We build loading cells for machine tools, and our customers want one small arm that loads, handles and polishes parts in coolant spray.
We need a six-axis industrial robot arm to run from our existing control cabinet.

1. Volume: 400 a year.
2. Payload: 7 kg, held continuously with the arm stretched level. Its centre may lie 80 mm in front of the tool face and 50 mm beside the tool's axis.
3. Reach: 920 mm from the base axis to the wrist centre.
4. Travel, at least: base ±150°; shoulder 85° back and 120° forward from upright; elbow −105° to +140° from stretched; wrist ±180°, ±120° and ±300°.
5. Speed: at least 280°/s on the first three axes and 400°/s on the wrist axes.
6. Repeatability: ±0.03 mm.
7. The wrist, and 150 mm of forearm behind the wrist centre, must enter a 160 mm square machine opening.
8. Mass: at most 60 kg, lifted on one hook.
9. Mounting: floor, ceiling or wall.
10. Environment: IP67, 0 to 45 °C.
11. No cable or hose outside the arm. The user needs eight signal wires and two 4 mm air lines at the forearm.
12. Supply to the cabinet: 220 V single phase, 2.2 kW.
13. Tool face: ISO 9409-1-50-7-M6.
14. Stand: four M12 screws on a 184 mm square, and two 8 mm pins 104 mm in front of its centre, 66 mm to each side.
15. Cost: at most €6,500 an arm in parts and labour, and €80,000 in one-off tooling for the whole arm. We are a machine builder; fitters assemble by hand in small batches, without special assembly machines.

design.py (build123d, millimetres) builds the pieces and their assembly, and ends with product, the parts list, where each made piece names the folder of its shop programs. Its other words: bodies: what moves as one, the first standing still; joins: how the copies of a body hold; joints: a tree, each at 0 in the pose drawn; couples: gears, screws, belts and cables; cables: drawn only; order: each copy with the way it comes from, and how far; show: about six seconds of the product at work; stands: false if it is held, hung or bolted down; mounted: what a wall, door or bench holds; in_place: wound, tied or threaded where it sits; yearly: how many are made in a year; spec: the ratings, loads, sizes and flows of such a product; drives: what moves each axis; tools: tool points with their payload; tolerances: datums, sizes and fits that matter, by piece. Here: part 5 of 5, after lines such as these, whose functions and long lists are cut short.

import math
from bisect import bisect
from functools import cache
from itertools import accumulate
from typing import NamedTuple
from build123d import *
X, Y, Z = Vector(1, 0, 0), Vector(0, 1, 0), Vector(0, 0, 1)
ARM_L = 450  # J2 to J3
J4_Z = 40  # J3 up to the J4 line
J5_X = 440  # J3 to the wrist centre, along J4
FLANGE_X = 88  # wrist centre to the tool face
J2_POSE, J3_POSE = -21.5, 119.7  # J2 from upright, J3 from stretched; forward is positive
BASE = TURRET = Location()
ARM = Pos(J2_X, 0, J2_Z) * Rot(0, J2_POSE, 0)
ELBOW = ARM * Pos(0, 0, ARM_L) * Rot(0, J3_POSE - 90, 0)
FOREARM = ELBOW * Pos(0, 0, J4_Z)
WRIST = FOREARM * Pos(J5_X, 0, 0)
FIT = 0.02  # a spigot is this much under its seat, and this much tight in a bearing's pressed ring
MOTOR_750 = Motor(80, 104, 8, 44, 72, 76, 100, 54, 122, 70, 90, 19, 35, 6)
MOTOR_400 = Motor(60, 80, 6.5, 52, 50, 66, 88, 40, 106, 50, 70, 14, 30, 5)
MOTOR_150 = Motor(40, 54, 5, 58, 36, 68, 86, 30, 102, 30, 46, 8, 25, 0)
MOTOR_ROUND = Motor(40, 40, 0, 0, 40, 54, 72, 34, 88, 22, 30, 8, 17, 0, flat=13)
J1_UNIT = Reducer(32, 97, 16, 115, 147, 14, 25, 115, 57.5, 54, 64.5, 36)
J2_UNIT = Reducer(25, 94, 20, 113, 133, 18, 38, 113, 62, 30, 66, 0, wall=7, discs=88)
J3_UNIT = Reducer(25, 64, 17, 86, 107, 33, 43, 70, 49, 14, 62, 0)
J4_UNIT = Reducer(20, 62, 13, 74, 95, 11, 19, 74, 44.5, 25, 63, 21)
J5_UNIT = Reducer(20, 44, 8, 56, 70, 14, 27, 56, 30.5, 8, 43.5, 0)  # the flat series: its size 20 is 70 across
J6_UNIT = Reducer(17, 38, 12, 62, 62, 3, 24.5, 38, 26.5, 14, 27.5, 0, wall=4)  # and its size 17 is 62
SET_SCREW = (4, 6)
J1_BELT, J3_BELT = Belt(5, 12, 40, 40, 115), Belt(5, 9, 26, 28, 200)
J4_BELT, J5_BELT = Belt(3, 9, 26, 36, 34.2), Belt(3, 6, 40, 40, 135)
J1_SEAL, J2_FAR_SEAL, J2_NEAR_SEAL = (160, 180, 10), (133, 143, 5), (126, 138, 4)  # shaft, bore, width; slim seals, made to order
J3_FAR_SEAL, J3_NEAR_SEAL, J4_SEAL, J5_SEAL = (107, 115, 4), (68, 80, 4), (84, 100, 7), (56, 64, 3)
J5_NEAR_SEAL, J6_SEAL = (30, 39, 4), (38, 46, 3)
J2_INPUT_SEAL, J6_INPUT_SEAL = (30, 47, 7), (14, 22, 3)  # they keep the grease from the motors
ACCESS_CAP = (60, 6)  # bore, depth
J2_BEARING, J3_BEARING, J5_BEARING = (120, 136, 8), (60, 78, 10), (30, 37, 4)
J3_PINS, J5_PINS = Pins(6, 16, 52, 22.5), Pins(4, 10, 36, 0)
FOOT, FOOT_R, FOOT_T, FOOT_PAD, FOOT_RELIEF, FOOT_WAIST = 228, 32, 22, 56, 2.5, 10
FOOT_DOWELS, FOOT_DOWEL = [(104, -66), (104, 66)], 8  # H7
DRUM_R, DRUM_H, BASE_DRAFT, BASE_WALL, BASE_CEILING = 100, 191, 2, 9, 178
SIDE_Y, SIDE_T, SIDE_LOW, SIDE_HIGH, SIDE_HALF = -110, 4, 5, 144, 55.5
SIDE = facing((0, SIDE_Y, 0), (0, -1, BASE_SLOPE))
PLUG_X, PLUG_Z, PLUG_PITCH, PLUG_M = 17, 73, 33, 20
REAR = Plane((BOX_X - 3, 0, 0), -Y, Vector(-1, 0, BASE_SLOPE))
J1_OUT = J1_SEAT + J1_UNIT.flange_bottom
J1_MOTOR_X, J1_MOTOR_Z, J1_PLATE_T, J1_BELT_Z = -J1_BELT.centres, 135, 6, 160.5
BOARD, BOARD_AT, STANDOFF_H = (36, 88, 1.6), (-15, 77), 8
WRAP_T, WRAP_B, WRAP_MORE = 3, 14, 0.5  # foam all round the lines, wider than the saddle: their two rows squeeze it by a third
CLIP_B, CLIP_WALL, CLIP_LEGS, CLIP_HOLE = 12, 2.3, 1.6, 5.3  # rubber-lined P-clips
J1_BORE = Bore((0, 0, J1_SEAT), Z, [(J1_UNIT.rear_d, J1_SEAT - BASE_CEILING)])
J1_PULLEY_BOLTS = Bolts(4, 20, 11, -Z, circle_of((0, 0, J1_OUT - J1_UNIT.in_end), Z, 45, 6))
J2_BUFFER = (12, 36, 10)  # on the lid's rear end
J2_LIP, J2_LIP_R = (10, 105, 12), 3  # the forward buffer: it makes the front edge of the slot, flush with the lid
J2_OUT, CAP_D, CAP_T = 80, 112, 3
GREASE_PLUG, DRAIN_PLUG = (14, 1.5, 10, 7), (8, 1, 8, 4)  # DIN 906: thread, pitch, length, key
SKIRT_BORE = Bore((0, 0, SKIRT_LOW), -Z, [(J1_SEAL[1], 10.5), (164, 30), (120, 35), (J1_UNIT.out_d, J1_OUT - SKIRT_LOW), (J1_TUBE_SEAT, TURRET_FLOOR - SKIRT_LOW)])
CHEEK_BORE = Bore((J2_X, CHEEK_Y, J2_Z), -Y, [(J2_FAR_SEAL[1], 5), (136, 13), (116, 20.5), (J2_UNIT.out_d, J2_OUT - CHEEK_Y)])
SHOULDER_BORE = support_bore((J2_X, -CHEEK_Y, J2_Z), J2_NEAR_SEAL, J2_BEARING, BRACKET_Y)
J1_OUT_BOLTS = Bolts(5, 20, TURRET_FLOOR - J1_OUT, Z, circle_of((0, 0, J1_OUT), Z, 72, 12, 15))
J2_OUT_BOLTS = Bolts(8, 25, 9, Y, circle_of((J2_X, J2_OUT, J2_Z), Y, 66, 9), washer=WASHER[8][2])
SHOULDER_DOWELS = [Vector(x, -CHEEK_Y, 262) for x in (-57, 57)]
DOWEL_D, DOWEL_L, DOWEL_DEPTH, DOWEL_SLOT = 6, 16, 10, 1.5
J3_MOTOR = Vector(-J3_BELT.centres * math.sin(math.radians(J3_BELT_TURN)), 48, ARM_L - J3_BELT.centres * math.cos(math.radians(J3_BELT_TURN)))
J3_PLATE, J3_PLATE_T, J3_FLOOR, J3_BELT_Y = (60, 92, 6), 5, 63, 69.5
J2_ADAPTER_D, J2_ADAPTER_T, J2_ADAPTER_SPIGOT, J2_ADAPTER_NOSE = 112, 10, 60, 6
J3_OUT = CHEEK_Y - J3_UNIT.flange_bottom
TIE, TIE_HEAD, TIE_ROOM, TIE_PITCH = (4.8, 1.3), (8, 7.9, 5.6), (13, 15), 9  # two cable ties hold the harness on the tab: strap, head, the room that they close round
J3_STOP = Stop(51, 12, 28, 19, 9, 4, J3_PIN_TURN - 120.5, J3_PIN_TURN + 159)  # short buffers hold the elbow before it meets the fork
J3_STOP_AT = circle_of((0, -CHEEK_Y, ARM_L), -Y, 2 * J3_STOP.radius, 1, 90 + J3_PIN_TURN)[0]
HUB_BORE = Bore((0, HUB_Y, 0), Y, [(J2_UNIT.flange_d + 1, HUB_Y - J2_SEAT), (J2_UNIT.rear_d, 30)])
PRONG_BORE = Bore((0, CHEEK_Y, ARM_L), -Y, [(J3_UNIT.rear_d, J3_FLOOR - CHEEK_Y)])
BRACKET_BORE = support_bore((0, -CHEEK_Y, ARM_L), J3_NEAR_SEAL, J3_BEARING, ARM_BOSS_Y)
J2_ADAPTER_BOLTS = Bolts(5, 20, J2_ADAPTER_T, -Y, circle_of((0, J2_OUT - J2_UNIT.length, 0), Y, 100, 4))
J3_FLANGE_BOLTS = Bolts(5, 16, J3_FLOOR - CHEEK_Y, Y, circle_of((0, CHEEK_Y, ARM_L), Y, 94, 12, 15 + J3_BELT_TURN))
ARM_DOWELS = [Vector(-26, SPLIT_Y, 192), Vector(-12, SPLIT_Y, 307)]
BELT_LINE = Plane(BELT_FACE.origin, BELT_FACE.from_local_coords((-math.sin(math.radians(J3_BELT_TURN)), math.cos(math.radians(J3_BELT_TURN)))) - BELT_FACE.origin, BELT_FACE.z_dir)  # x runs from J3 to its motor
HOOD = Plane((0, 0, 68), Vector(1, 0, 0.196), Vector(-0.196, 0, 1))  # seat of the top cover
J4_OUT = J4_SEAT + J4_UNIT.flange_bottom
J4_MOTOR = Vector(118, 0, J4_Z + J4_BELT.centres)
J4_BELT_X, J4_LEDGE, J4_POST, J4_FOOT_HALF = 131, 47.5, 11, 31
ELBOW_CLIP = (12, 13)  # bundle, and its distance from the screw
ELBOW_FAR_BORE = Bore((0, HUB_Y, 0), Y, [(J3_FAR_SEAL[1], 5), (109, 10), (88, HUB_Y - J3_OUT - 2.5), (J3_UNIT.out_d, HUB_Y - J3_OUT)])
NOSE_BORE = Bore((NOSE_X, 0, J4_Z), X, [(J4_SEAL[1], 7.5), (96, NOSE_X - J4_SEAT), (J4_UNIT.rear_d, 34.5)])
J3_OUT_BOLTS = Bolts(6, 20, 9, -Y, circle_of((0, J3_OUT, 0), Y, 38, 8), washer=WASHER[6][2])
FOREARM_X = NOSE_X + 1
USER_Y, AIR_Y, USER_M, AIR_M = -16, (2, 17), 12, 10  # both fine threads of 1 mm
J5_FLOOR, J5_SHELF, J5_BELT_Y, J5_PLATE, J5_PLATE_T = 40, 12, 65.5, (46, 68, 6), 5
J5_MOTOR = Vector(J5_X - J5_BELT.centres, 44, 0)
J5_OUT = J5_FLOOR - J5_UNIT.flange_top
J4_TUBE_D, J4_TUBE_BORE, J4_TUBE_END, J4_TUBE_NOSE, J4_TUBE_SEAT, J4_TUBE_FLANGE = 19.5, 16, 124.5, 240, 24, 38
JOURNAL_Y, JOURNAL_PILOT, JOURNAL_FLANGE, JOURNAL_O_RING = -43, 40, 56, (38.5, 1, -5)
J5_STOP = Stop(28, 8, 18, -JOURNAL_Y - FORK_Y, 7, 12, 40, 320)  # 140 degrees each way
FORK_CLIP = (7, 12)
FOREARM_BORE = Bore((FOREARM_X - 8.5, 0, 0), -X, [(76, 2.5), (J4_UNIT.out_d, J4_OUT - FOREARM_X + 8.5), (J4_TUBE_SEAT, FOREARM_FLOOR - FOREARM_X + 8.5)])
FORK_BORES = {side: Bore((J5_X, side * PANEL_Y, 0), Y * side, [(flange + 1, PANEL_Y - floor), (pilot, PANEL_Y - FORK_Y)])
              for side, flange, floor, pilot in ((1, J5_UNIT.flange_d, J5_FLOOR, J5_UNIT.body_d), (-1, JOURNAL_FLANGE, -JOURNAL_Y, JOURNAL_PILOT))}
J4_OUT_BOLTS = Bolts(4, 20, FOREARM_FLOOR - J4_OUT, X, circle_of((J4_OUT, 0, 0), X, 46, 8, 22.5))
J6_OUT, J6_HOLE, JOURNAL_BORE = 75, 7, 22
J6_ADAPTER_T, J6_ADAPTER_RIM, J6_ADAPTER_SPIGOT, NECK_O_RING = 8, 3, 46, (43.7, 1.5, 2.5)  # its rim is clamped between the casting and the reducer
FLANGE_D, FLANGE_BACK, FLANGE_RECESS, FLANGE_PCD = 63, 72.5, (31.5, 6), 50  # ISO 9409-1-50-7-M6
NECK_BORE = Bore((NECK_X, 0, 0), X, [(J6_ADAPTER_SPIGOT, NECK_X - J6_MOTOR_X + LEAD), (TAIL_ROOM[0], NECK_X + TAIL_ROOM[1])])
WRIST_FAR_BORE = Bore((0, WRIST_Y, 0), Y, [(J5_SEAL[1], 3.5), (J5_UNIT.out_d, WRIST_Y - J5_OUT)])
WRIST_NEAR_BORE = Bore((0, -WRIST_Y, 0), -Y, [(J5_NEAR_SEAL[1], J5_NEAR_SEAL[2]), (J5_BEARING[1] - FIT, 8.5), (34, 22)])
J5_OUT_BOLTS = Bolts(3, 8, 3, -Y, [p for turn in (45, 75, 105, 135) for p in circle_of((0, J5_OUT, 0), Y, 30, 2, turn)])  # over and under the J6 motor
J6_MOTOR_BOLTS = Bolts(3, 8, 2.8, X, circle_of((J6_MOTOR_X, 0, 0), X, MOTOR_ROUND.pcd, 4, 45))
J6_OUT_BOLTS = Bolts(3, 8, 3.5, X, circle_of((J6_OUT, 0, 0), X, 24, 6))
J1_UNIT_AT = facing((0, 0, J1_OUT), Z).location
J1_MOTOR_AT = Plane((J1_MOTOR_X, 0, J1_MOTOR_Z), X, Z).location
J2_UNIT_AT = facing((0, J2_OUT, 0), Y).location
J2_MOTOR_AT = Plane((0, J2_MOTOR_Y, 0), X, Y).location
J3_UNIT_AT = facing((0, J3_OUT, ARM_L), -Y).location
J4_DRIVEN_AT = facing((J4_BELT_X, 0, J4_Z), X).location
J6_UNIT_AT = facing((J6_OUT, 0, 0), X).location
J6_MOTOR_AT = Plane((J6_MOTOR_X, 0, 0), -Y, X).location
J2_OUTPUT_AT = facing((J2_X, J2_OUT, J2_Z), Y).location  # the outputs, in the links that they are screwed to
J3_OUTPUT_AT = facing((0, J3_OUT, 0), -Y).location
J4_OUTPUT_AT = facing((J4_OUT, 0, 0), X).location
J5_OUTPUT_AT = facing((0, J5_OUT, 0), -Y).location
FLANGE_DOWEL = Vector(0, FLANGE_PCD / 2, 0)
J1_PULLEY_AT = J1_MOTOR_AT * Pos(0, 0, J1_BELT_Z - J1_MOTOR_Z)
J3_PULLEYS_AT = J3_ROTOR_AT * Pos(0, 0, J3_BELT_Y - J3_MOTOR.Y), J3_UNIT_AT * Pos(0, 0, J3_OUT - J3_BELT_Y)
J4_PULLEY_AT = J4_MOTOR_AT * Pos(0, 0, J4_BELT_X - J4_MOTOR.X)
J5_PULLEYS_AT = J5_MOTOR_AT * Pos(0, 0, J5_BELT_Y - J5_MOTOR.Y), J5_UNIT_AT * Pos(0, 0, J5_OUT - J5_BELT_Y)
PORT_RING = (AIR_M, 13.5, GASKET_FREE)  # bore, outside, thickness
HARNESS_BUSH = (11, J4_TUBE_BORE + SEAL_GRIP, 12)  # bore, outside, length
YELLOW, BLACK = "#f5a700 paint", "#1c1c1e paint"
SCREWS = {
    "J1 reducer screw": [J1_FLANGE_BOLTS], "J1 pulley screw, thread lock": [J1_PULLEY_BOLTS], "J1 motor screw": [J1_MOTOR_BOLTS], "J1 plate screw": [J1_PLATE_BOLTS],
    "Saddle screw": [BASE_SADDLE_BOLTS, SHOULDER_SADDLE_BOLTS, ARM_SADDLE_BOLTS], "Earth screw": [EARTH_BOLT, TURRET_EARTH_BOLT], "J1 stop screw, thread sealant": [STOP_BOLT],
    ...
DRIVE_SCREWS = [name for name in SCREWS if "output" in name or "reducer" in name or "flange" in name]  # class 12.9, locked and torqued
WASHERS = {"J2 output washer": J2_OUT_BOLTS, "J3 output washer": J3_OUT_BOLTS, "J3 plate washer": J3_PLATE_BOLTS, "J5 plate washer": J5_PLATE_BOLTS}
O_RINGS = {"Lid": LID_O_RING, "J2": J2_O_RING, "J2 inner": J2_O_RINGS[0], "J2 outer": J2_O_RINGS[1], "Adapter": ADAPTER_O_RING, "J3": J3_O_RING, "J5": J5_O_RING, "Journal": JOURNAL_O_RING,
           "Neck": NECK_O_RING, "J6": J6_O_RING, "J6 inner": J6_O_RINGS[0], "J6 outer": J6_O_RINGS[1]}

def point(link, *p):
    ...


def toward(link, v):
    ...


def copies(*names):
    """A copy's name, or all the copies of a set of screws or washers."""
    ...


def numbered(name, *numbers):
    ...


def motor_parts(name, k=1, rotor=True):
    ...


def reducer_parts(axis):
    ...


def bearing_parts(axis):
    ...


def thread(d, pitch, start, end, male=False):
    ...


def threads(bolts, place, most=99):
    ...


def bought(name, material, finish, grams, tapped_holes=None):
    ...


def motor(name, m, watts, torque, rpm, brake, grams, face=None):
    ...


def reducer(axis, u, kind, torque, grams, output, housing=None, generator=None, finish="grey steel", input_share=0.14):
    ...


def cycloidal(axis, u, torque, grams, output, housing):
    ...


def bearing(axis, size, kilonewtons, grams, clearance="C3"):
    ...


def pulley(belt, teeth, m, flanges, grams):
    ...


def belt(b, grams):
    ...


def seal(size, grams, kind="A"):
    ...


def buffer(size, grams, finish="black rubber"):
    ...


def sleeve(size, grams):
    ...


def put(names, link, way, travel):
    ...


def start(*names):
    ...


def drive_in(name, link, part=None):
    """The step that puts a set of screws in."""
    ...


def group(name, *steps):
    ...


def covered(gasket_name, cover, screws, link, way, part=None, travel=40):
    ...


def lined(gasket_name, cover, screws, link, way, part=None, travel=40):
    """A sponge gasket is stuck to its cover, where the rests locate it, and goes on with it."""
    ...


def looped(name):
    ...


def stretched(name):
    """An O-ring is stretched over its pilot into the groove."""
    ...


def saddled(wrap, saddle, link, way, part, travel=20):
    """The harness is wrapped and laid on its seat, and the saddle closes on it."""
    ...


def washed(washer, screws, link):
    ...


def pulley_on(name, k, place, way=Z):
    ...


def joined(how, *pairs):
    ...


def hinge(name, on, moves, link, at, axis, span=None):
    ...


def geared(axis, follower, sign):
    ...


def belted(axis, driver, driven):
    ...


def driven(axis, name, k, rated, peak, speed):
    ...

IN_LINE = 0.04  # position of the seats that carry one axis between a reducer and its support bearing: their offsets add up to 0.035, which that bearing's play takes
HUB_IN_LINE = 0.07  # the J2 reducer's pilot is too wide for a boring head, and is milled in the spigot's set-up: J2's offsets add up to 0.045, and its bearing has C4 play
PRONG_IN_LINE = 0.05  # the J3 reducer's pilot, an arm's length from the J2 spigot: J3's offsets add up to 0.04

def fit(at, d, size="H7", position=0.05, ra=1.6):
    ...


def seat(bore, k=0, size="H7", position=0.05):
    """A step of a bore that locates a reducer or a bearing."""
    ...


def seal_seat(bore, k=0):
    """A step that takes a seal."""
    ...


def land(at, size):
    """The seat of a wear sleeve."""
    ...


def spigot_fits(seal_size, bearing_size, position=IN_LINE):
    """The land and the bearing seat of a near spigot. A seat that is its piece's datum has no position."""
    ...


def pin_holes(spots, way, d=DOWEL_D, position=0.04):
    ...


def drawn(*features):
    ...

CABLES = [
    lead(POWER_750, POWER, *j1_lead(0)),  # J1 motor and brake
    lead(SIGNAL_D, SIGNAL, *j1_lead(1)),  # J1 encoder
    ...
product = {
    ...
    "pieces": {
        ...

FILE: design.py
        **motor("Motor 400 W", MOTOR_400, 400, 1.27, 6000, 1.5, 1500),
        **motor("Motor 150 W", MOTOR_150, 150, 0.477, 6000, 0.5, 700),
        **motor("J6 motor", MOTOR_ROUND, 100, 0.25, 7000, 0.3, 550, threads(J6_MOTOR_BOLTS, J6_MOTOR_AT)),
        **reducer("J1", J1_UNIT, "hollow", 118, 4400, threads(J1_OUT_BOLTS, J1_UNIT_AT), generator=threads(J1_PULLEY_BOLTS, J1_UNIT_AT)),
        **cycloidal("J2", J2_UNIT, 245, 3800, threads(J2_OUT_BOLTS, J2_OUTPUT_AT), threads(J2_ADAPTER_BOLTS, J2_UNIT_AT)),
        **reducer("J3", J3_UNIT, "high-torque shaft input", 82, 1600, threads(J3_OUT_BOLTS, J3_OUTPUT_AT), threads(J3_FLANGE_BOLTS, J3_UNIT_AT, J3_UNIT.flange_bottom - J3_UNIT.flange_top)),
        **reducer("J4", J4_UNIT, "hollow", 25, 1300, threads(J4_OUT_BOLTS, J4_OUTPUT_AT)),
        **reducer("J5", J5_UNIT, "flat shaft input", 17, 650, threads(J5_OUT_BOLTS, J5_OUTPUT_AT), input_share=0.24),
        **reducer("J6", J6_UNIT, "flat", 11, 460, threads(J6_OUT_BOLTS, J6_UNIT_AT), finish=YELLOW),
        **bearing("J2", J2_BEARING, 10, 140, "C4"), **bearing("J3", J3_BEARING, 11.4, 100), **bearing("J5", J5_BEARING, 1.1, 8),
        "J1 motor pulley": pulley(J1_BELT, J1_BELT.driver, MOTOR_750, "one flange", 105), "J4 motor pulley": pulley(J4_BELT, J4_BELT.driver, MOTOR_150, "one flange", 12),
        "J3 motor pulley": pulley(J3_BELT, J3_BELT.driver, MOTOR_400, "no flanges", 30), "J3 driven pulley": pulley(J3_BELT, J3_BELT.driven, MOTOR_400, "two flanges", 41),
        "J5 motor pulley": pulley(J5_BELT, J5_BELT.driver, MOTOR_150, "two flanges", 27), "J5 driven pulley": pulley(J5_BELT, J5_BELT.driven, MOTOR_150, "no flanges", 21),
        "J1 belt": belt(J1_BELT, 19), "J3 belt": belt(J3_BELT, 17), "J4 belt": belt(J4_BELT, 4), "J5 belt": belt(J5_BELT, 5),
        "J1 seal": seal(J1_SEAL, 115), "J2 far seal": seal(J2_FAR_SEAL, 22, "AS"), "J2 near seal": seal(J2_NEAR_SEAL, 16), "J3 far seal": seal(J3_FAR_SEAL, 11),
        "J3 near seal": seal(J3_NEAR_SEAL, 9), "J4 seal": seal(J4_SEAL, 35), "J5 far seal": seal(J5_SEAL, 4), "J5 near seal": seal(J5_NEAR_SEAL, 3), "J6 seal": seal(J6_SEAL, 3),
        "J2 input seal": seal(J2_INPUT_SEAL, 11), "J6 input seal": seal(J6_INPUT_SEAL, 1),
        "J1 wear sleeve": sleeve(J1_SEAL, 13.5), "J2 wear sleeve": sleeve(J2_NEAR_SEAL, 4), "J3 wear sleeve": sleeve(J3_NEAR_SEAL, 2.2), "J4 wear sleeve": sleeve(J4_SEAL, 4.3),
        **{f"{name} O ring": {"bought": "ORING {}x{}".format(*size)} for name, size in O_RINGS.items()},
        "Access cap": bought("end cap seal {} x {}, steel in nbr, painted".format(*ACCESS_CAP), "rubber", YELLOW, 18),
        **{name: bought("screw plug DIN 906 M{}x{}, taper thread, hexagon socket".format(*size), "steel", "zinc steel", grams, [thread(*size[:2], (0, 0, 0), (0, 0, -size[2]), True)])
           for name, size, grams in (("J2 grease plug", GREASE_PLUG, 9), ("J2 drain plug", DRAIN_PLUG, 2.5))},
        "Harness bush": bought(f"slit rubber cable bush {J4_TUBE_BORE} x {HARNESS_BUSH[2]}, bore {HARNESS_BUSH[0]}", "rubber", "black rubber", 1.5),
        **{name: {"bought": f"{b.kind} M{b.m}x{b.length}" + " 12.9 thread lock" * (name in DRIVE_SCREWS), "finish": "brass" if "cover" in name or "Arm bracket" in name else "blackened steel"}
           for name, (b, *_) in SCREWS.items()},
        "Pulley set screw, thread lock": {"bought": "ISO4026 M{}x{}".format(*SET_SCREW)},
        "Dowel": {"bought": f"ISO2338 {DOWEL_D}x{DOWEL_L}"},
        **{f"{axis} stop pin": bought(f"hardened dowel pin ISO 8734 {stop.pin} x {stop.length}", "bearing steel", "ground steel", grams) for axis, stop, grams in (("J3", J3_STOP, 24.6), ("J5", J5_STOP, 7))},
        **{f"{axis} output pin": bought(f"slotted spring pin ISO 8752 {pins.d} x {pins.length}", "spring steel", "blackened steel", grams) for axis, pins, grams in (("J3", J3_PINS, 2.1), ("J5", J5_PINS, 0.6))},
        **{f"{axis} stop buffer": buffer((stop.pin + 1, stop.depth, stop.buffer), grams) for axis, stop, grams in (("J3", J3_STOP, 0.4), ("J5", J5_STOP, 0.8))},
        "J2 stop buffer": buffer(J2_BUFFER, 5), "J2 forward buffer": buffer(J2_LIP, 15, "#f5a700 rubber"),
        **{name: {"bought": f"ISO7089 M{b.m}"} for name, b in WASHERS.items()},
        **{name: bought(f"double-sided EPDM foam tape {WRAP_B} x {WRAP_T}, {length} long", "foam", "black foam", grams) for name, length, grams in (("Harness wrap", 70, 0.4), ("Arm harness wrap", 55, 0.3))},
        **{name: bought(f"rubber-lined P-clip DIN 3016, {size[0]} x {CLIP_B}, for M5", "steel", "zinc steel", grams) for name, size, grams in (("Elbow clip", ELBOW_CLIP, 6), ("Fork clip", FORK_CLIP, 4))},
        "Hub tie": bought(f"cable tie {TIE[0]} x 200, heat stabilised", "PA6", "black plastic", 1),
        "J6 power coupler": bought("wire-to-wire connector pair, keyed and latching, 2 x 4 poles at 4.2 mm, 600 V 9 A, with screw ear", "PA6", "white plastic", 6),  # earth and an empty pole part the phases from the brake
        "J6 encoder coupler": bought("wire-to-wire connector pair, keyed and latching, 2 x 4 poles at 3 mm, 250 V 5 A, with screw ear", "PA6", "black plastic", 3),
        "Standoff": bought("blind self-clinching standoff M3 x 12, black zinc", "steel", "blackened steel", 1.1, [thread(3, 0.5, (0, 0, SIDE_T + STANDOFF_H), (0, 0, SIDE_T + STANDOFF_H - 5))]),
        "Screw plug": bought("screw plug M20x1.5 with O-ring, hexagon socket 8, IP68", "PA6", "black plastic", 6, [thread(PLUG_M, 1.5, (0, 0, 0), (0, 0, -10), True)]),
        "Port gasket": bought("flat gasket ring {} x {} x {}, nbr".format(*PORT_RING), "rubber", "black rubber", 0.04),
        "Air port": bought("bulkhead fitting M10x1, M5 port to push-in 4 mm tube, 10 bar", "brass", "nickel", 8, [thread(AIR_M, 1, (0, 0, 0), (0, 0, -12), True)]),
        "Air port nut": bought("lock nut M10x1, 13 across, 3 thick", "brass", "nickel", 1.7, [thread(AIR_M, 1, (0, 0, 0), (0, 0, 3))]),
        "User socket": bought("M12 A panel receptacle, 8 pins, screw-in body M12x1, 30 V 2 A, IP67", "brass", "nickel", 14, [thread(USER_M, 1, (0, 0, 0), (0, 0, -12), True), thread(USER_M, 1, (0, 0, 3), (0, 0, 13), True)]),
        "Socket cap": bought("protective screw cap M12x1, IP67", "PA6", "black plastic", 1, [thread(USER_M, 1, (0, 0, 0), (0, 0, 10.6))]),
        "Base connector": bought("heavy-duty connector 16 B, bulkhead housing with four modules: 8 poles 400 V 16 A, 12 poles 250 V 10 A, 24 poles 5 A, 27 poles screened, + PE, IP67", "aluminium", BLACK, 240),

        "Earth lug": bought("ring terminal M4, 1.5 to 2.5 mm2, tinned copper", "copper", "tin", 1),
        "J1 stop bush": bought("steel spacer sleeve 16 x 17, bore 10.5", "steel", "blackened steel", 15),
        "J1 stop buffer": bought("buffer sleeve 24 x 16, for a 16 mm pin, polyurethane 90 Shore A", "rubber", "black rubber", 5),
    },
    "bodies": {
        "base": copies("Base"),
        "J1 rotor": copies("Motor 750 W rotor-1", "J1 motor pulley", "Pulley set screw, thread lock-1"),
        "J1 input": copies("J1 wave generator", "J1 driven pulley", "J1 pulley screw, thread lock"),
        "turret": copies("Turret", "J1 flexspline", "J1 seal", "J1 output screw", "J1 cable tube", *numbered("Tube screw, thread lock", 1, 2, 3), "Earth lug-2", "Earth screw-2", "Lid O ring", "Turret lid", "Lid screw",
                         "J2 stop buffer", "J2 forward buffer", "J2 far seal", "J2 carrier", "J2 inner O ring", "J2 outer O ring", "J2 grease plug", *numbered("J2 drain plug", 1, 2),
                         "J2 output washer", "J2 output screw", "Cap gasket", "Shoulder cap", "Shoulder cap screw", "Dowel-1", "Dowel-2",
                         "Shoulder bracket", "J2 bearing outer ring", "J2 near seal", "Shoulder bracket screw", "Harness saddle-2", "Harness wrap-2", "Saddle screw-3", "Saddle screw-4",
                         "Shoulder gasket", "Shoulder cover", "Shoulder cover screw"),
        "upper arm": copies("Upper arm", "J2 wear sleeve", "Hub bracket", "Hub bracket screw, thread lock", *numbered("Hub tie", 1, 2),
                            "J2 O ring", "J3 O ring", "J2 reducer housing", "J2 reducer screw", "J2 motor adapter", "Adapter O ring", "J2 input seal", "J2 adapter screw",
                            "J2 motor screw", *motor_parts("Motor 750 W", 2, False), "J2 bearing inner ring", "J3 motor plate", *motor_parts("Motor 400 W", 1, False), "J3 motor screw", "J3 plate washer",
                            "J3 plate screw, thread lock", "J3 belt", "J3 reducer housing", "J3 reducer screw", "Belt gasket", "Belt cover", "Belt cover screw", "Dowel-3", "Dowel-4", "Arm bracket", "J3 stop pin",
                            "J3 bearing outer ring", "J3 near seal", "Arm bracket upper screw", "Arm bracket lower screw", "Arm saddle", "Arm harness wrap", "Saddle screw-5", "Saddle screw-6",
                            "Arm gasket", "Arm cover", "Arm cover screw"),
        "J2 rotor": copies("Motor 750 W rotor-2", "J2 input gear", "J2 shaft screw, thread lock"),
        "J3 rotor": copies("Motor 400 W rotor", "J3 motor pulley-1", "Pulley set screw, thread lock-2"),
        "J3 input": copies("J3 wave generator", "J3 driven pulley-1", "Pulley set screw, thread lock-3"),
        "elbow": copies("Elbow housing", "J3 wear sleeve", *numbered("J3 stop buffer", 1, 2), "J3 far seal", "J3 flexspline", *numbered("J3 output pin", 1, 2), "J3 output washer", "J3 output screw",
                        "J3 bearing inner ring", "Elbow clip", "Clip screw, thread lock-1",
                        "J4 reducer housing", "J4 reducer screw", "J4 seal", *numbered("J4 bracket shim", 1, 2), "J4 motor bracket", *motor_parts("Motor 150 W", 1, False), "J4 motor screw",
                        "J4 bracket screw, thread lock", "J4 belt", "Elbow gasket", "Elbow cover", "Elbow cover screw"),
        "J4 rotor": copies("Motor 150 W rotor-1", "J4 motor pulley", "Pulley set screw, thread lock-4"),
        "J4 input": copies("J4 wave generator", "J4 driven pulley", "Pulley set screw, thread lock-7"),
        "forearm": copies("Forearm", "J4 wear sleeve", "J4 flexspline", "J4 output screw", "J4 cable tube", *numbered("Tube screw, thread lock", 4, 5), "Harness bush", "Fork clip", "Clip screw, thread lock-2",
                          "Access cap", "J5 O ring", "Journal O ring", "J5 motor plate", *motor_parts("Motor 150 W", 2, False), "J5 motor screw", "J5 plate washer", "J5 plate screw, thread lock", "J5 belt",
                          "J5 reducer housing", "J5 reducer screw, thread lock", "J5 stop pin", "J5 journal", "Journal screw, thread lock", "J5 bearing inner ring", "User socket", "Socket cap",
                          *numbered("Port gasket", 3, 4), *numbered("Air port", 3, 4), "J6 power coupler", "J6 encoder coupler", "Coupler screw, thread lock",
                          "Forearm gasket", "Wrist belt gasket", "Forearm cover", "Wrist belt cover", "Forearm cover screw"),
        "J5 rotor": copies("Motor 150 W rotor-2", "J5 motor pulley-1", "Pulley set screw, thread lock-5"),
        "J5 input": copies("J5 wave generator", "J5 driven pulley-1", "Pulley set screw, thread lock-6"),
        "wrist": copies("Wrist body", *numbered("J5 stop buffer", 1, 2), "J5 far seal", "J5 near seal", "J6 seal", "J5 flexspline", "J5 output screw", "J5 bearing outer ring", *motor_parts("J6 motor", 1, False),
                        *numbered("J5 output pin", 1, 2), "Neck O ring", "J6 O ring", "J6 motor adapter", "J6 motor screw", "J6 reducer housing", "J6 input seal", "J6 reducer screw"),
        "J6 rotor": copies("J6 motor rotor", "J6 wave generator", "J6 shaft screw, thread lock"),
        "flange": copies("Tool flange", "J6 inner O ring", "J6 outer O ring", "J6 flexspline", "Tool flange screw"),
    },
    "joins": [
        *joined("press", ("J1 seal", "Turret"), ("J2 far seal", "Turret"), ("J2 near seal", "Shoulder bracket"), ("J3 near seal", "Arm bracket"), ("J3 far seal", "Elbow housing"),
                ("J4 seal", "Elbow housing"), ("J5 far seal", "Wrist body"), ("J5 near seal", "Wrist body"), ("J6 seal", "J6 reducer housing"), ("J2 input seal", "J2 motor adapter"), ("J6 input seal", "J6 reducer housing"),
                ("J1 wear sleeve", "Base"), ("J2 wear sleeve", "Upper arm"), ("J3 wear sleeve", "Elbow housing"), ("J4 wear sleeve", "Forearm"),
                ("Access cap", "Forearm"), ("Harness bush", "J4 cable tube"), ("J1 stop buffer", "J1 stop bush"),
                ("J3 stop pin", "Arm bracket"), ("J5 stop pin", "Forearm"), ("Dowel-1", "Turret"), ("Dowel-2", "Turret"), ("Dowel-3", "Upper arm"), ("Dowel-4", "Upper arm")),
        *joined("press", *[(s, "Side plate") for s in numbered("Standoff", 1, 2, 3, 4)]),  # clinched: the plate's metal flows into a groove under the head
        *joined("press", ("J2 bearing inner ring", "Upper arm"), ("J3 bearing inner ring", "Elbow housing"), ("J5 bearing outer ring", "Wrist body")),  # the rings that turn under the load; the others float
        *joined("press", *[(pin, f"{axis} flexspline") for axis in ("J3", "J5") for pin in numbered(f"{axis} output pin", 1, 2)]),
        *joined("tie", *[(tie, "Hub bracket") for tie in numbered("Hub tie", 1, 2)]),
        *joined("glue", ("J2 stop buffer", "Turret lid"), ("J2 forward buffer", "Turret"), *[(b, "Elbow housing") for b in numbered("J3 stop buffer", 1, 2)], *[(b, "Wrist body") for b in numbered("J5 stop buffer", 1, 2)]),
        *joined("glue", ("Harness wrap-1", "Harness saddle-1"), ("Harness wrap-2", "Harness saddle-2"), ("Arm harness wrap", "Arm saddle")),  # self-adhesive
        *joined("glue", *[(f"{n} gasket", f"{n} cover") for n in ("Shoulder", "Arm", "Belt", "Elbow", "Forearm", "Wrist belt")]),  # likewise
        *joined("glue", ("Shoulder bracket", "Turret"), ("Arm bracket", "Upper arm")),  # flange sealant, which only seals; screws and dowels carry the load
    ],
    "joints": [
        hinge("J1", "base", "turret", BASE, (0, 0, J1_OUT), Z, [-170, 170]),
        hinge("J2", "turret", "upper arm", ARM, (0, J2_OUT, 0), Y, [-100 - J2_POSE, 135 - J2_POSE]),
        hinge("J3", "upper arm", "elbow", ELBOW, (0, J3_OUT, 0), Y, [round(-120 - J3_POSE, 1), round(156 - J3_POSE, 1)]),
        hinge("J4", "elbow", "forearm", FOREARM, (J4_OUT, 0, 0), X, [-200, 200]),
        hinge("J5", "forearm", "wrist", WRIST, (0, J5_OUT, 0), Y, [-135, 135]),
        hinge("J6", "wrist", "flange", WRIST, (J6_OUT, 0, 0), X, [-360, 360]),
        hinge("J1 input", "base", "J1 input", BASE, (0, 0, J1_BELT_Z), Z),
        hinge("J1 motor", "base", "J1 rotor", BASE, J1_MOTOR_AT.position, Z),
        hinge("J2 motor", "upper arm", "J2 rotor", ARM, J2_MOTOR_AT.position, Y),
        hinge("J3 input", "upper arm", "J3 input", ARM, (0, J3_BELT_Y, ARM_L), Y),
        hinge("J3 motor", "upper arm", "J3 rotor", ARM, J3_MOTOR, Y),
        hinge("J4 input", "elbow", "J4 input", ELBOW, (J4_BELT_X, 0, J4_Z), X),
        hinge("J4 motor", "elbow", "J4 rotor", ELBOW, J4_MOTOR, X),
        hinge("J5 input", "forearm", "J5 input", FOREARM, (J5_X, J5_BELT_Y, 0), Y),
        hinge("J5 motor", "forearm", "J5 rotor", FOREARM, J5_MOTOR, Y),
        hinge("J6 motor", "wrist", "J6 rotor", WRIST, J6_MOTOR_AT.position, X),
    ],
    "couples": [
        geared("J1", "J1 input", -1), belted("J1", "J1 motor pulley", "J1 driven pulley"),
        geared("J2", "J2 motor", -1),  # the housing turns with the motor, and the carrier stands
        geared("J3", "J3 input", -1), belted("J3", "J3 motor pulley-1", "J3 driven pulley-1"),
        geared("J4", "J4 input", -1), belted("J4", "J4 motor pulley", "J4 driven pulley"),
        geared("J5", "J5 input", -1), belted("J5", "J5 motor pulley-1", "J5 driven pulley-1"),
        geared("J6", "J6 motor", -1),
    ],
    # Rated and peak are the reducer's, or the motor's through its gearing where that is less: 0.8 of it at J2, about 0.7 through a strain wave gear, 0.55 through the hollow one of J4.
    # Stretched level, with 7 kg centred 80 mm off the flange, J2 holds 178 N m, J3 71 and J5 13. On a wall J1 carries the arm, and is kept within 40 degrees of plumb.
    # At top speed the motors turn at 5070, 5740, 5600, 5650, 4710 and 6790 rpm; J1 keeps that up for less than a second.
    "drives": [driven("J1", "Motor 750 W", 1, 118, 304, 380), driven("J2", "Motor 750 W", 2, 200, 600, 320), driven("J3", "Motor 400 W", 1, 76, 178, 390),
               driven("J4", "Motor 150 W", 1, 18, 43, 490), driven("J5", "Motor 150 W", 2, 17, 39, 565), driven("J6", "J6 motor", 1, 8.5, 23, 815)],
    "tools": [{"on": "Tool flange-1", "at": point(WRIST, FLANGE_X, 0, 0), "payload_kg": 7}],
    "cables": CABLES,
    # Each belt is laid on while its motor is slack, and the motor's screws are tightened after that.
    "order": [
        start("Base"), put("J1 wear sleeve", BASE, Z, 20),
        put(reducer_parts("J1"), BASE, Z, 60), drive_in("J1 reducer screw", BASE),
        put("J1 driven pulley", BASE, -Z, 175), drive_in("J1 pulley screw, thread lock", BASE),
        group("J1 drive", start("J1 motor plate"), put(motor_parts("Motor 750 W", 1), BASE, -Z, 45), drive_in("J1 motor screw", BASE), *pulley_on("J1 motor pulley", 1, BASE * J1_PULLEY_AT)),
        looped("J1 belt"), put("@J1 drive", BASE, -Z, 175), drive_in("J1 plate screw", BASE),
        put("J1 stop bush", BASE, Z, 20), put("J1 stop buffer", BASE, Z, 20), drive_in("J1 stop screw, thread sealant", BASE),
        group("turret", start("Turret"), put("J1 seal", TURRET, -Z, 15), put("J2 far seal", TURRET, -Y, 10), put(numbered("Dowel", 1, 2), TURRET, -Y, 20)),
        put("@turret", BASE, Z, 50), drive_in("J1 output screw", TURRET), put("J1 cable tube", TURRET, Z, 145), drive_in("Tube screw, thread lock", TURRET),
        # the harness goes in at the rear window, up the tube and out at the turret's near side; the base's saddle is closed through the side window
        *saddled("Harness wrap-1", "Harness saddle-1", BASE, -Y, 0, 135), {"put": ["Earth lug-1"], "path": [[0, -20, 0], [12, 0, 0], [0, -115, 0]]}, drive_in("Earth screw", BASE),
        group("lid", start("Turret lid"), put("Lid O ring", TURRET, -Z, 10), put("J2 stop buffer", TURRET, Z, 10)), put("@lid", TURRET, Z, 40), drive_in("Lid screw", TURRET),
        put("J2 forward buffer", TURRET, Z, 20),
        group("J2 adapter", start("J2 motor adapter"), put("J2 input seal", ARM, Y, 15), stretched("Adapter O ring")),
        group("J2 reducer", start(*reducer_parts("J2")), stretched("J2 O ring"), put(["J2 inner O ring", "J2 outer O ring"], ARM, Y, 10), put("@J2 adapter", ARM, -Y, 20), drive_in("J2 adapter screw", ARM)),
        group("upper arm", start("Upper arm"), put("J2 wear sleeve", ARM, -Y, 20), put(numbered("Dowel", 3, 4), ARM, -Y, 20), put("@J2 reducer", ARM, Y, 60), drive_in("J2 reducer screw", ARM)),
        put("@upper arm", ARM, -Y, 200), *washed("J2 output washer", "J2 output screw", TURRET),
        # each near bracket is pushed home with a sleeve on its bearing's inner ring
        group("shoulder bracket", start("Shoulder bracket"), put(bearing_parts("J2"), TURRET, Y, 25), put("J2 near seal", TURRET, Y, 10)),
        put("@shoulder bracket", TURRET, -Y, 60), drive_in("Shoulder bracket screw", TURRET),
        # on through the bearing and the hub, up the arm and out at its window
        put(motor_parts("Motor 750 W", 2), ARM, -Y, 130), drive_in("J2 motor screw", ARM), put("J2 shaft screw, thread lock", ARM, Y, 75),
        # grease is pumped in on the axis until it shows at the upper drain, and a tenth is drawn off again, for air; it is changed the same way, out of the lower drain
        put("J2 grease plug", TURRET, Y, 30), put(numbered("J2 drain plug", 1, 2), TURRET, Y, 20),
        *covered("Cap gasket", "Shoulder cap", "Shoulder cap screw", TURRET, Y),
        put("Hub bracket", ARM, -Y, 60), drive_in("Hub bracket screw, thread lock", ARM), {"put": numbered("Hub tie", 1, 2), "in_place": "tied"},
        put("Earth lug-2", TURRET, -Y, 20), drive_in("Earth screw", TURRET, 1), *saddled("Harness wrap-2", "Harness saddle-2", TURRET, -Y, 1),
        group("J3 reducer", start(*reducer_parts("J3")), put("J3 O ring", ARM, Y, 30), put(numbered("J3 output pin", 1, 2), ARM, -Y, 15), *pulley_on("J3 driven pulley-1", 3, ARM * J3_PULLEYS_AT[1], -Z)),
        group("J4 reducer", start(*reducer_parts("J4")), *pulley_on("J4 driven pulley", 7, ELBOW * J4_DRIVEN_AT, -Z)),
        group("elbow", start("Elbow housing"), put("J3 wear sleeve", ELBOW, -Y, 20), put(numbered("J3 stop buffer", 1, 2), ELBOW, -Y, 20), put("J3 far seal", ELBOW, Y, 10),
              put("@J3 reducer", ELBOW, Y, 60), *washed("J3 output washer", "J3 output screw", ELBOW), put("@J4 reducer", ELBOW, X, 70), drive_in("J4 reducer screw", ELBOW), put("J4 seal", ELBOW, X, 12)),
        put("@elbow", ARM, -Y, 140), drive_in("J3 reducer screw", ARM),
        group("arm bracket", start("Arm bracket"), put("J3 stop pin", ARM, Y, 30), put(bearing_parts("J3"), ARM, Y, 25), put("J3 near seal", ARM, Y, 10)),
        put("@arm bracket", ARM, -Y, 40), drive_in("Arm bracket upper screw", ARM), drive_in("Arm bracket lower screw", ARM),
        # the J3 motor is plugged outside the arm, and goes in on the belt's side
        group("J3 drive", start("J3 motor plate"), put(motor_parts("Motor 400 W"), ARM, -Y, 40), drive_in("J3 motor screw", ARM), *pulley_on("J3 motor pulley-1", 2, ARM * J3_PULLEYS_AT[0])),
        put("@J3 drive", ARM, Y, 140), *washed("J3 plate washer", "J3 plate screw, thread lock", ARM), looped("J3 belt"),
        group("forearm", start("Forearm"), put("J4 wear sleeve", FOREARM, -X, 15), put(numbered("Port gasket", 3, 4), FOREARM, Z, 20), put(["User socket", *numbered("Air port", 3, 4)], FOREARM, Z, 20),
              put("Socket cap", FOREARM, Z, 15)),
        put("@forearm", FOREARM, X, 20), drive_in("J4 output screw", FOREARM), put("J4 cable tube", FOREARM, X, 220), drive_in("Tube screw, thread lock", FOREARM, 1), looped("J4 belt"),
        # on through the arm bracket, the J3 bearing and the J4 tube; the air and user lines are joined through the forearm's windows while it is empty
        *saddled("Arm harness wrap", "Arm saddle", ARM, -Y, 2), put("Elbow clip", ELBOW, Z, 90), drive_in("Clip screw, thread lock", ELBOW),
        put("Harness bush", FOREARM, X, 20), put("Access cap", FOREARM, X, 15),
        group("J4 drive", start("J4 motor bracket"), put(motor_parts("Motor 150 W", 1), ELBOW, -X, 30), drive_in("J4 motor screw", ELBOW), *pulley_on("J4 motor pulley", 4, ELBOW * J4_PULLEY_AT)),
        {"put": ["@J4 drive"], "path": [toward(ELBOW, move) for move in ((0, 0, -0.9), (-34, 0, 0), (0, 0, 60))]},
        {"put": numbered("J4 bracket shim", 1, 2), "path": [toward(ELBOW, move) for move in ((-32, 0, 0), (0, 0, 60))]}, drive_in("J4 bracket screw, thread lock", ELBOW),
        group("J6 reducer", start(*reducer_parts("J6")), put("J6 input seal", WRIST, -X, 10), put("J6 O ring", WRIST, -X, 10), put("J6 seal", WRIST, X, 10)),
        group("J6 drive", start("J6 motor adapter"), stretched("Neck O ring"), put(motor_parts("J6 motor"), WRIST, -X, 25), drive_in("J6 motor screw", WRIST),
              put("@J6 reducer", WRIST, X, 20), put("J6 shaft screw, thread lock", WRIST, X, 35)),
        group("wrist", start("Wrist body"), put("J5 far seal", WRIST, Y, 10), put(numbered("J5 stop buffer", 1, 2), WRIST, -Y, 10)),
        group("J5 reducer", start(*reducer_parts("J5")), stretched("J5 O ring"), put(numbered("J5 output pin", 1, 2), FOREARM, -Y, 10)), group("journal", start("J5 journal"), stretched("Journal O ring")),
        put("@wrist", FOREARM, X, 110), put("@J5 reducer", FOREARM, Y, 30), drive_in("J5 reducer screw, thread lock", FOREARM), drive_in("J5 output screw", WRIST),
        # the J6 motor's leads go in first, and out at the wrist's near bore; bearing, seal and journal are slipped over them
        put("@J6 drive", WRIST, X, 130), drive_in("J6 reducer screw", WRIST), put(bearing_parts("J5"), WRIST, -Y, 25), put("J5 near seal", WRIST, -Y, 25), put("J5 stop pin", FOREARM, -Y, 25),
        put("@journal", FOREARM, -Y, 25), drive_in("Journal screw, thread lock", FOREARM), put("Fork clip", FOREARM, -Y, 20), drive_in("Clip screw, thread lock", FOREARM, 1),
        put(["J6 power coupler", "J6 encoder coupler"], FOREARM, -Y, 20), drive_in("Coupler screw, thread lock", FOREARM),
        group("J5 drive", start("J5 motor plate"), put(motor_parts("Motor 150 W", 2), FOREARM, -Y, 30), drive_in("J5 motor screw", FOREARM), *pulley_on("J5 motor pulley-1", 5, FOREARM * J5_PULLEYS_AT[0])),
        put("@J5 drive", FOREARM, Y, 110), *washed("J5 plate washer", "J5 plate screw, thread lock", FOREARM), *pulley_on("J5 driven pulley-1", 6, FOREARM * J5_PULLEYS_AT[1], -Z), looped("J5 belt"),
        put(["J6 inner O ring", "J6 outer O ring"], WRIST, X, 10), put("Tool flange", WRIST, X, 15), drive_in("Tool flange screw", WRIST),
        *lined("Forearm gasket", "Forearm cover", "Forearm cover screw", FOREARM, -Y, 0), *lined("Wrist belt gasket", "Wrist belt cover", "Forearm cover screw", FOREARM, Y, 1),
        *lined("Elbow gasket", "Elbow cover", "Elbow cover screw", ELBOW, HOOD.z_dir), *lined("Arm gasket", "Arm cover", "Arm cover screw", ARM, -Y),
        *lined("Belt gasket", "Belt cover", "Belt cover screw", ARM, BELT_LINE.z_dir), *lined("Shoulder gasket", "Shoulder cover", "Shoulder cover screw", TURRET, -Y, travel=50),
        group("rear panel", start("Rear plate"), *covered("Connector gasket", "Base connector", "Connector screw", BASE, REAR.z_dir), put(numbered("Port gasket", 1, 2), BASE, REAR.z_dir, 20),
              put(numbered("Air port", 1, 2), BASE, REAR.z_dir, 20), put(numbered("Air port nut", 1, 2), BASE, -REAR.z_dir, 20)),
        *covered("Rear gasket", "@rear panel", "Rear plate screw", BASE, REAR.z_dir),
        group("side panel", start("Side plate"), put(numbered("Standoff", 1, 2, 3, 4), BASE, SIDE.z_dir, 20), put(numbered("Screw plug", 1, 2, 3), BASE, SIDE.z_dir, 20),
              put("Battery board", BASE, -SIDE.z_dir, 20), drive_in("Board screw", BASE)),
        *covered("Side gasket", "@side panel", "Side plate screw", BASE, SIDE.z_dir), *covered("Bottom gasket", "Bottom plate", "Bottom plate screw", BASE, -Z),
    ],
    "show": [{"move": {"J1": -55, "J2": 62, "J3": -15, "J5": 35}, "seconds": 1.3},
             {"move": {"J2": 25, "J3": -20, "J5": 70, "J6": 90}, "seconds": 0.9},
             {"move": {"J1": 120, "J2": 45, "J3": -55, "J4": 90, "J5": -45, "J6": -180}, "seconds": 1.7},
             {"move": {"J2": 60, "J3": -80, "J4": -110, "J5": 60, "J6": 200}, "seconds": 1.2},
             {"move": {"J1": 0, "J2": 0, "J3": 0, "J4": 0, "J5": 0, "J6": 0}, "seconds": 1.4}],
    "tolerances": {
        "Base": drawn(seat(J1_BORE), land((0, 0, DRUM_H + 4), J1_SEAL), *pin_holes([(*p, FOOT_T) for p in FOOT_DOWELS], Z, FOOT_DOWEL)),
        "Turret": drawn(seat(SKIRT_BORE, 3), seat(CHEEK_BORE, 3, position=IN_LINE), seal_seat(SKIRT_BORE), seal_seat(CHEEK_BORE), *pin_holes(SHOULDER_DOWELS, -Y, position=IN_LINE)),
        "Shoulder bracket": drawn(seal_seat(SHOULDER_BORE), seat(SHOULDER_BORE, 1, position=IN_LINE), *pin_holes(SHOULDER_DOWELS[:1], Y, position=IN_LINE)),
        "Upper arm": drawn(seat(HUB_BORE, 1, position=HUB_IN_LINE), seat(PRONG_BORE, position=PRONG_IN_LINE), *spigot_fits(J2_NEAR_SEAL, J2_BEARING, None), *pin_holes(ARM_DOWELS, -Y, position=IN_LINE)),
        "Arm bracket": drawn(seal_seat(BRACKET_BORE), seat(BRACKET_BORE, 1, position=IN_LINE), *pin_holes(ARM_DOWELS[:1], Y, position=IN_LINE), *pin_holes([J3_STOP_AT], Y, J3_STOP.hole)),
        "Elbow housing": drawn(seat(ELBOW_FAR_BORE, 3, position=IN_LINE), seat(NOSE_BORE, 2), seal_seat(ELBOW_FAR_BORE), seal_seat(NOSE_BORE), *spigot_fits(J3_NEAR_SEAL, J3_BEARING)),
        "Forearm": drawn(seat(FOREARM_BORE, 1), *[seat(b, 1, position=IN_LINE) for b in FORK_BORES.values()], land((FOREARM_X - 3, 0, 0), J4_SEAL)),
        "Wrist body": drawn(seat(WRIST_FAR_BORE, 1, position=IN_LINE), seat(NECK_BORE), seal_seat(WRIST_FAR_BORE), seal_seat(WRIST_NEAR_BORE), seat(WRIST_NEAR_BORE, 1, "JS6", IN_LINE)),
        "J2 motor adapter": drawn(fit((0, 0, 2), MOTOR_750.pilot, position=0.04), fit((0, 0, J2_ADAPTER_T + 1), J2_ADAPTER_SPIGOT - FIT, "js7", 0.04), fit((0, 0, J2_ADAPTER_T + 2), J2_INPUT_SEAL[1], "H8")),
        "J6 motor adapter": drawn(fit((0, 0, 2), MOTOR_ROUND.pilot, position=0.03), fit((0, 0, 1), J6_ADAPTER_SPIGOT - FIT, "js7", 0.03), fit((0, 0, J6_ADAPTER_T - 1), J6_UNIT.rear_d, position=0.03)),
        "J5 journal": drawn(fit((0, 0, -14), J5_BEARING[0] - FIT, "js6", IN_LINE, 0.4), fit((0, 0, -1), JOURNAL_PILOT - FIT, "js7", IN_LINE)),
        "Tool flange": drawn(fit((0, 0, -3), FLANGE_RECESS[0]), fit((0, 0, -8), FLANGE_D, "h8"), fit((0, 0, J6_OUT - FLANGE_X - 1), J6_UNIT.out_d), *pin_holes([FLANGE_DOWEL], Z)),
    },
    "stands": False,
    "mounted": ["Base-1"],
    "spec": {"grams": 53000, "volts": 220, "watts": 2200, "ip": 67, "celsius": [0, 45], "mates": [["Tool flange-1", "PCD 50"], ["Base-1", "holes 184"]]},
}
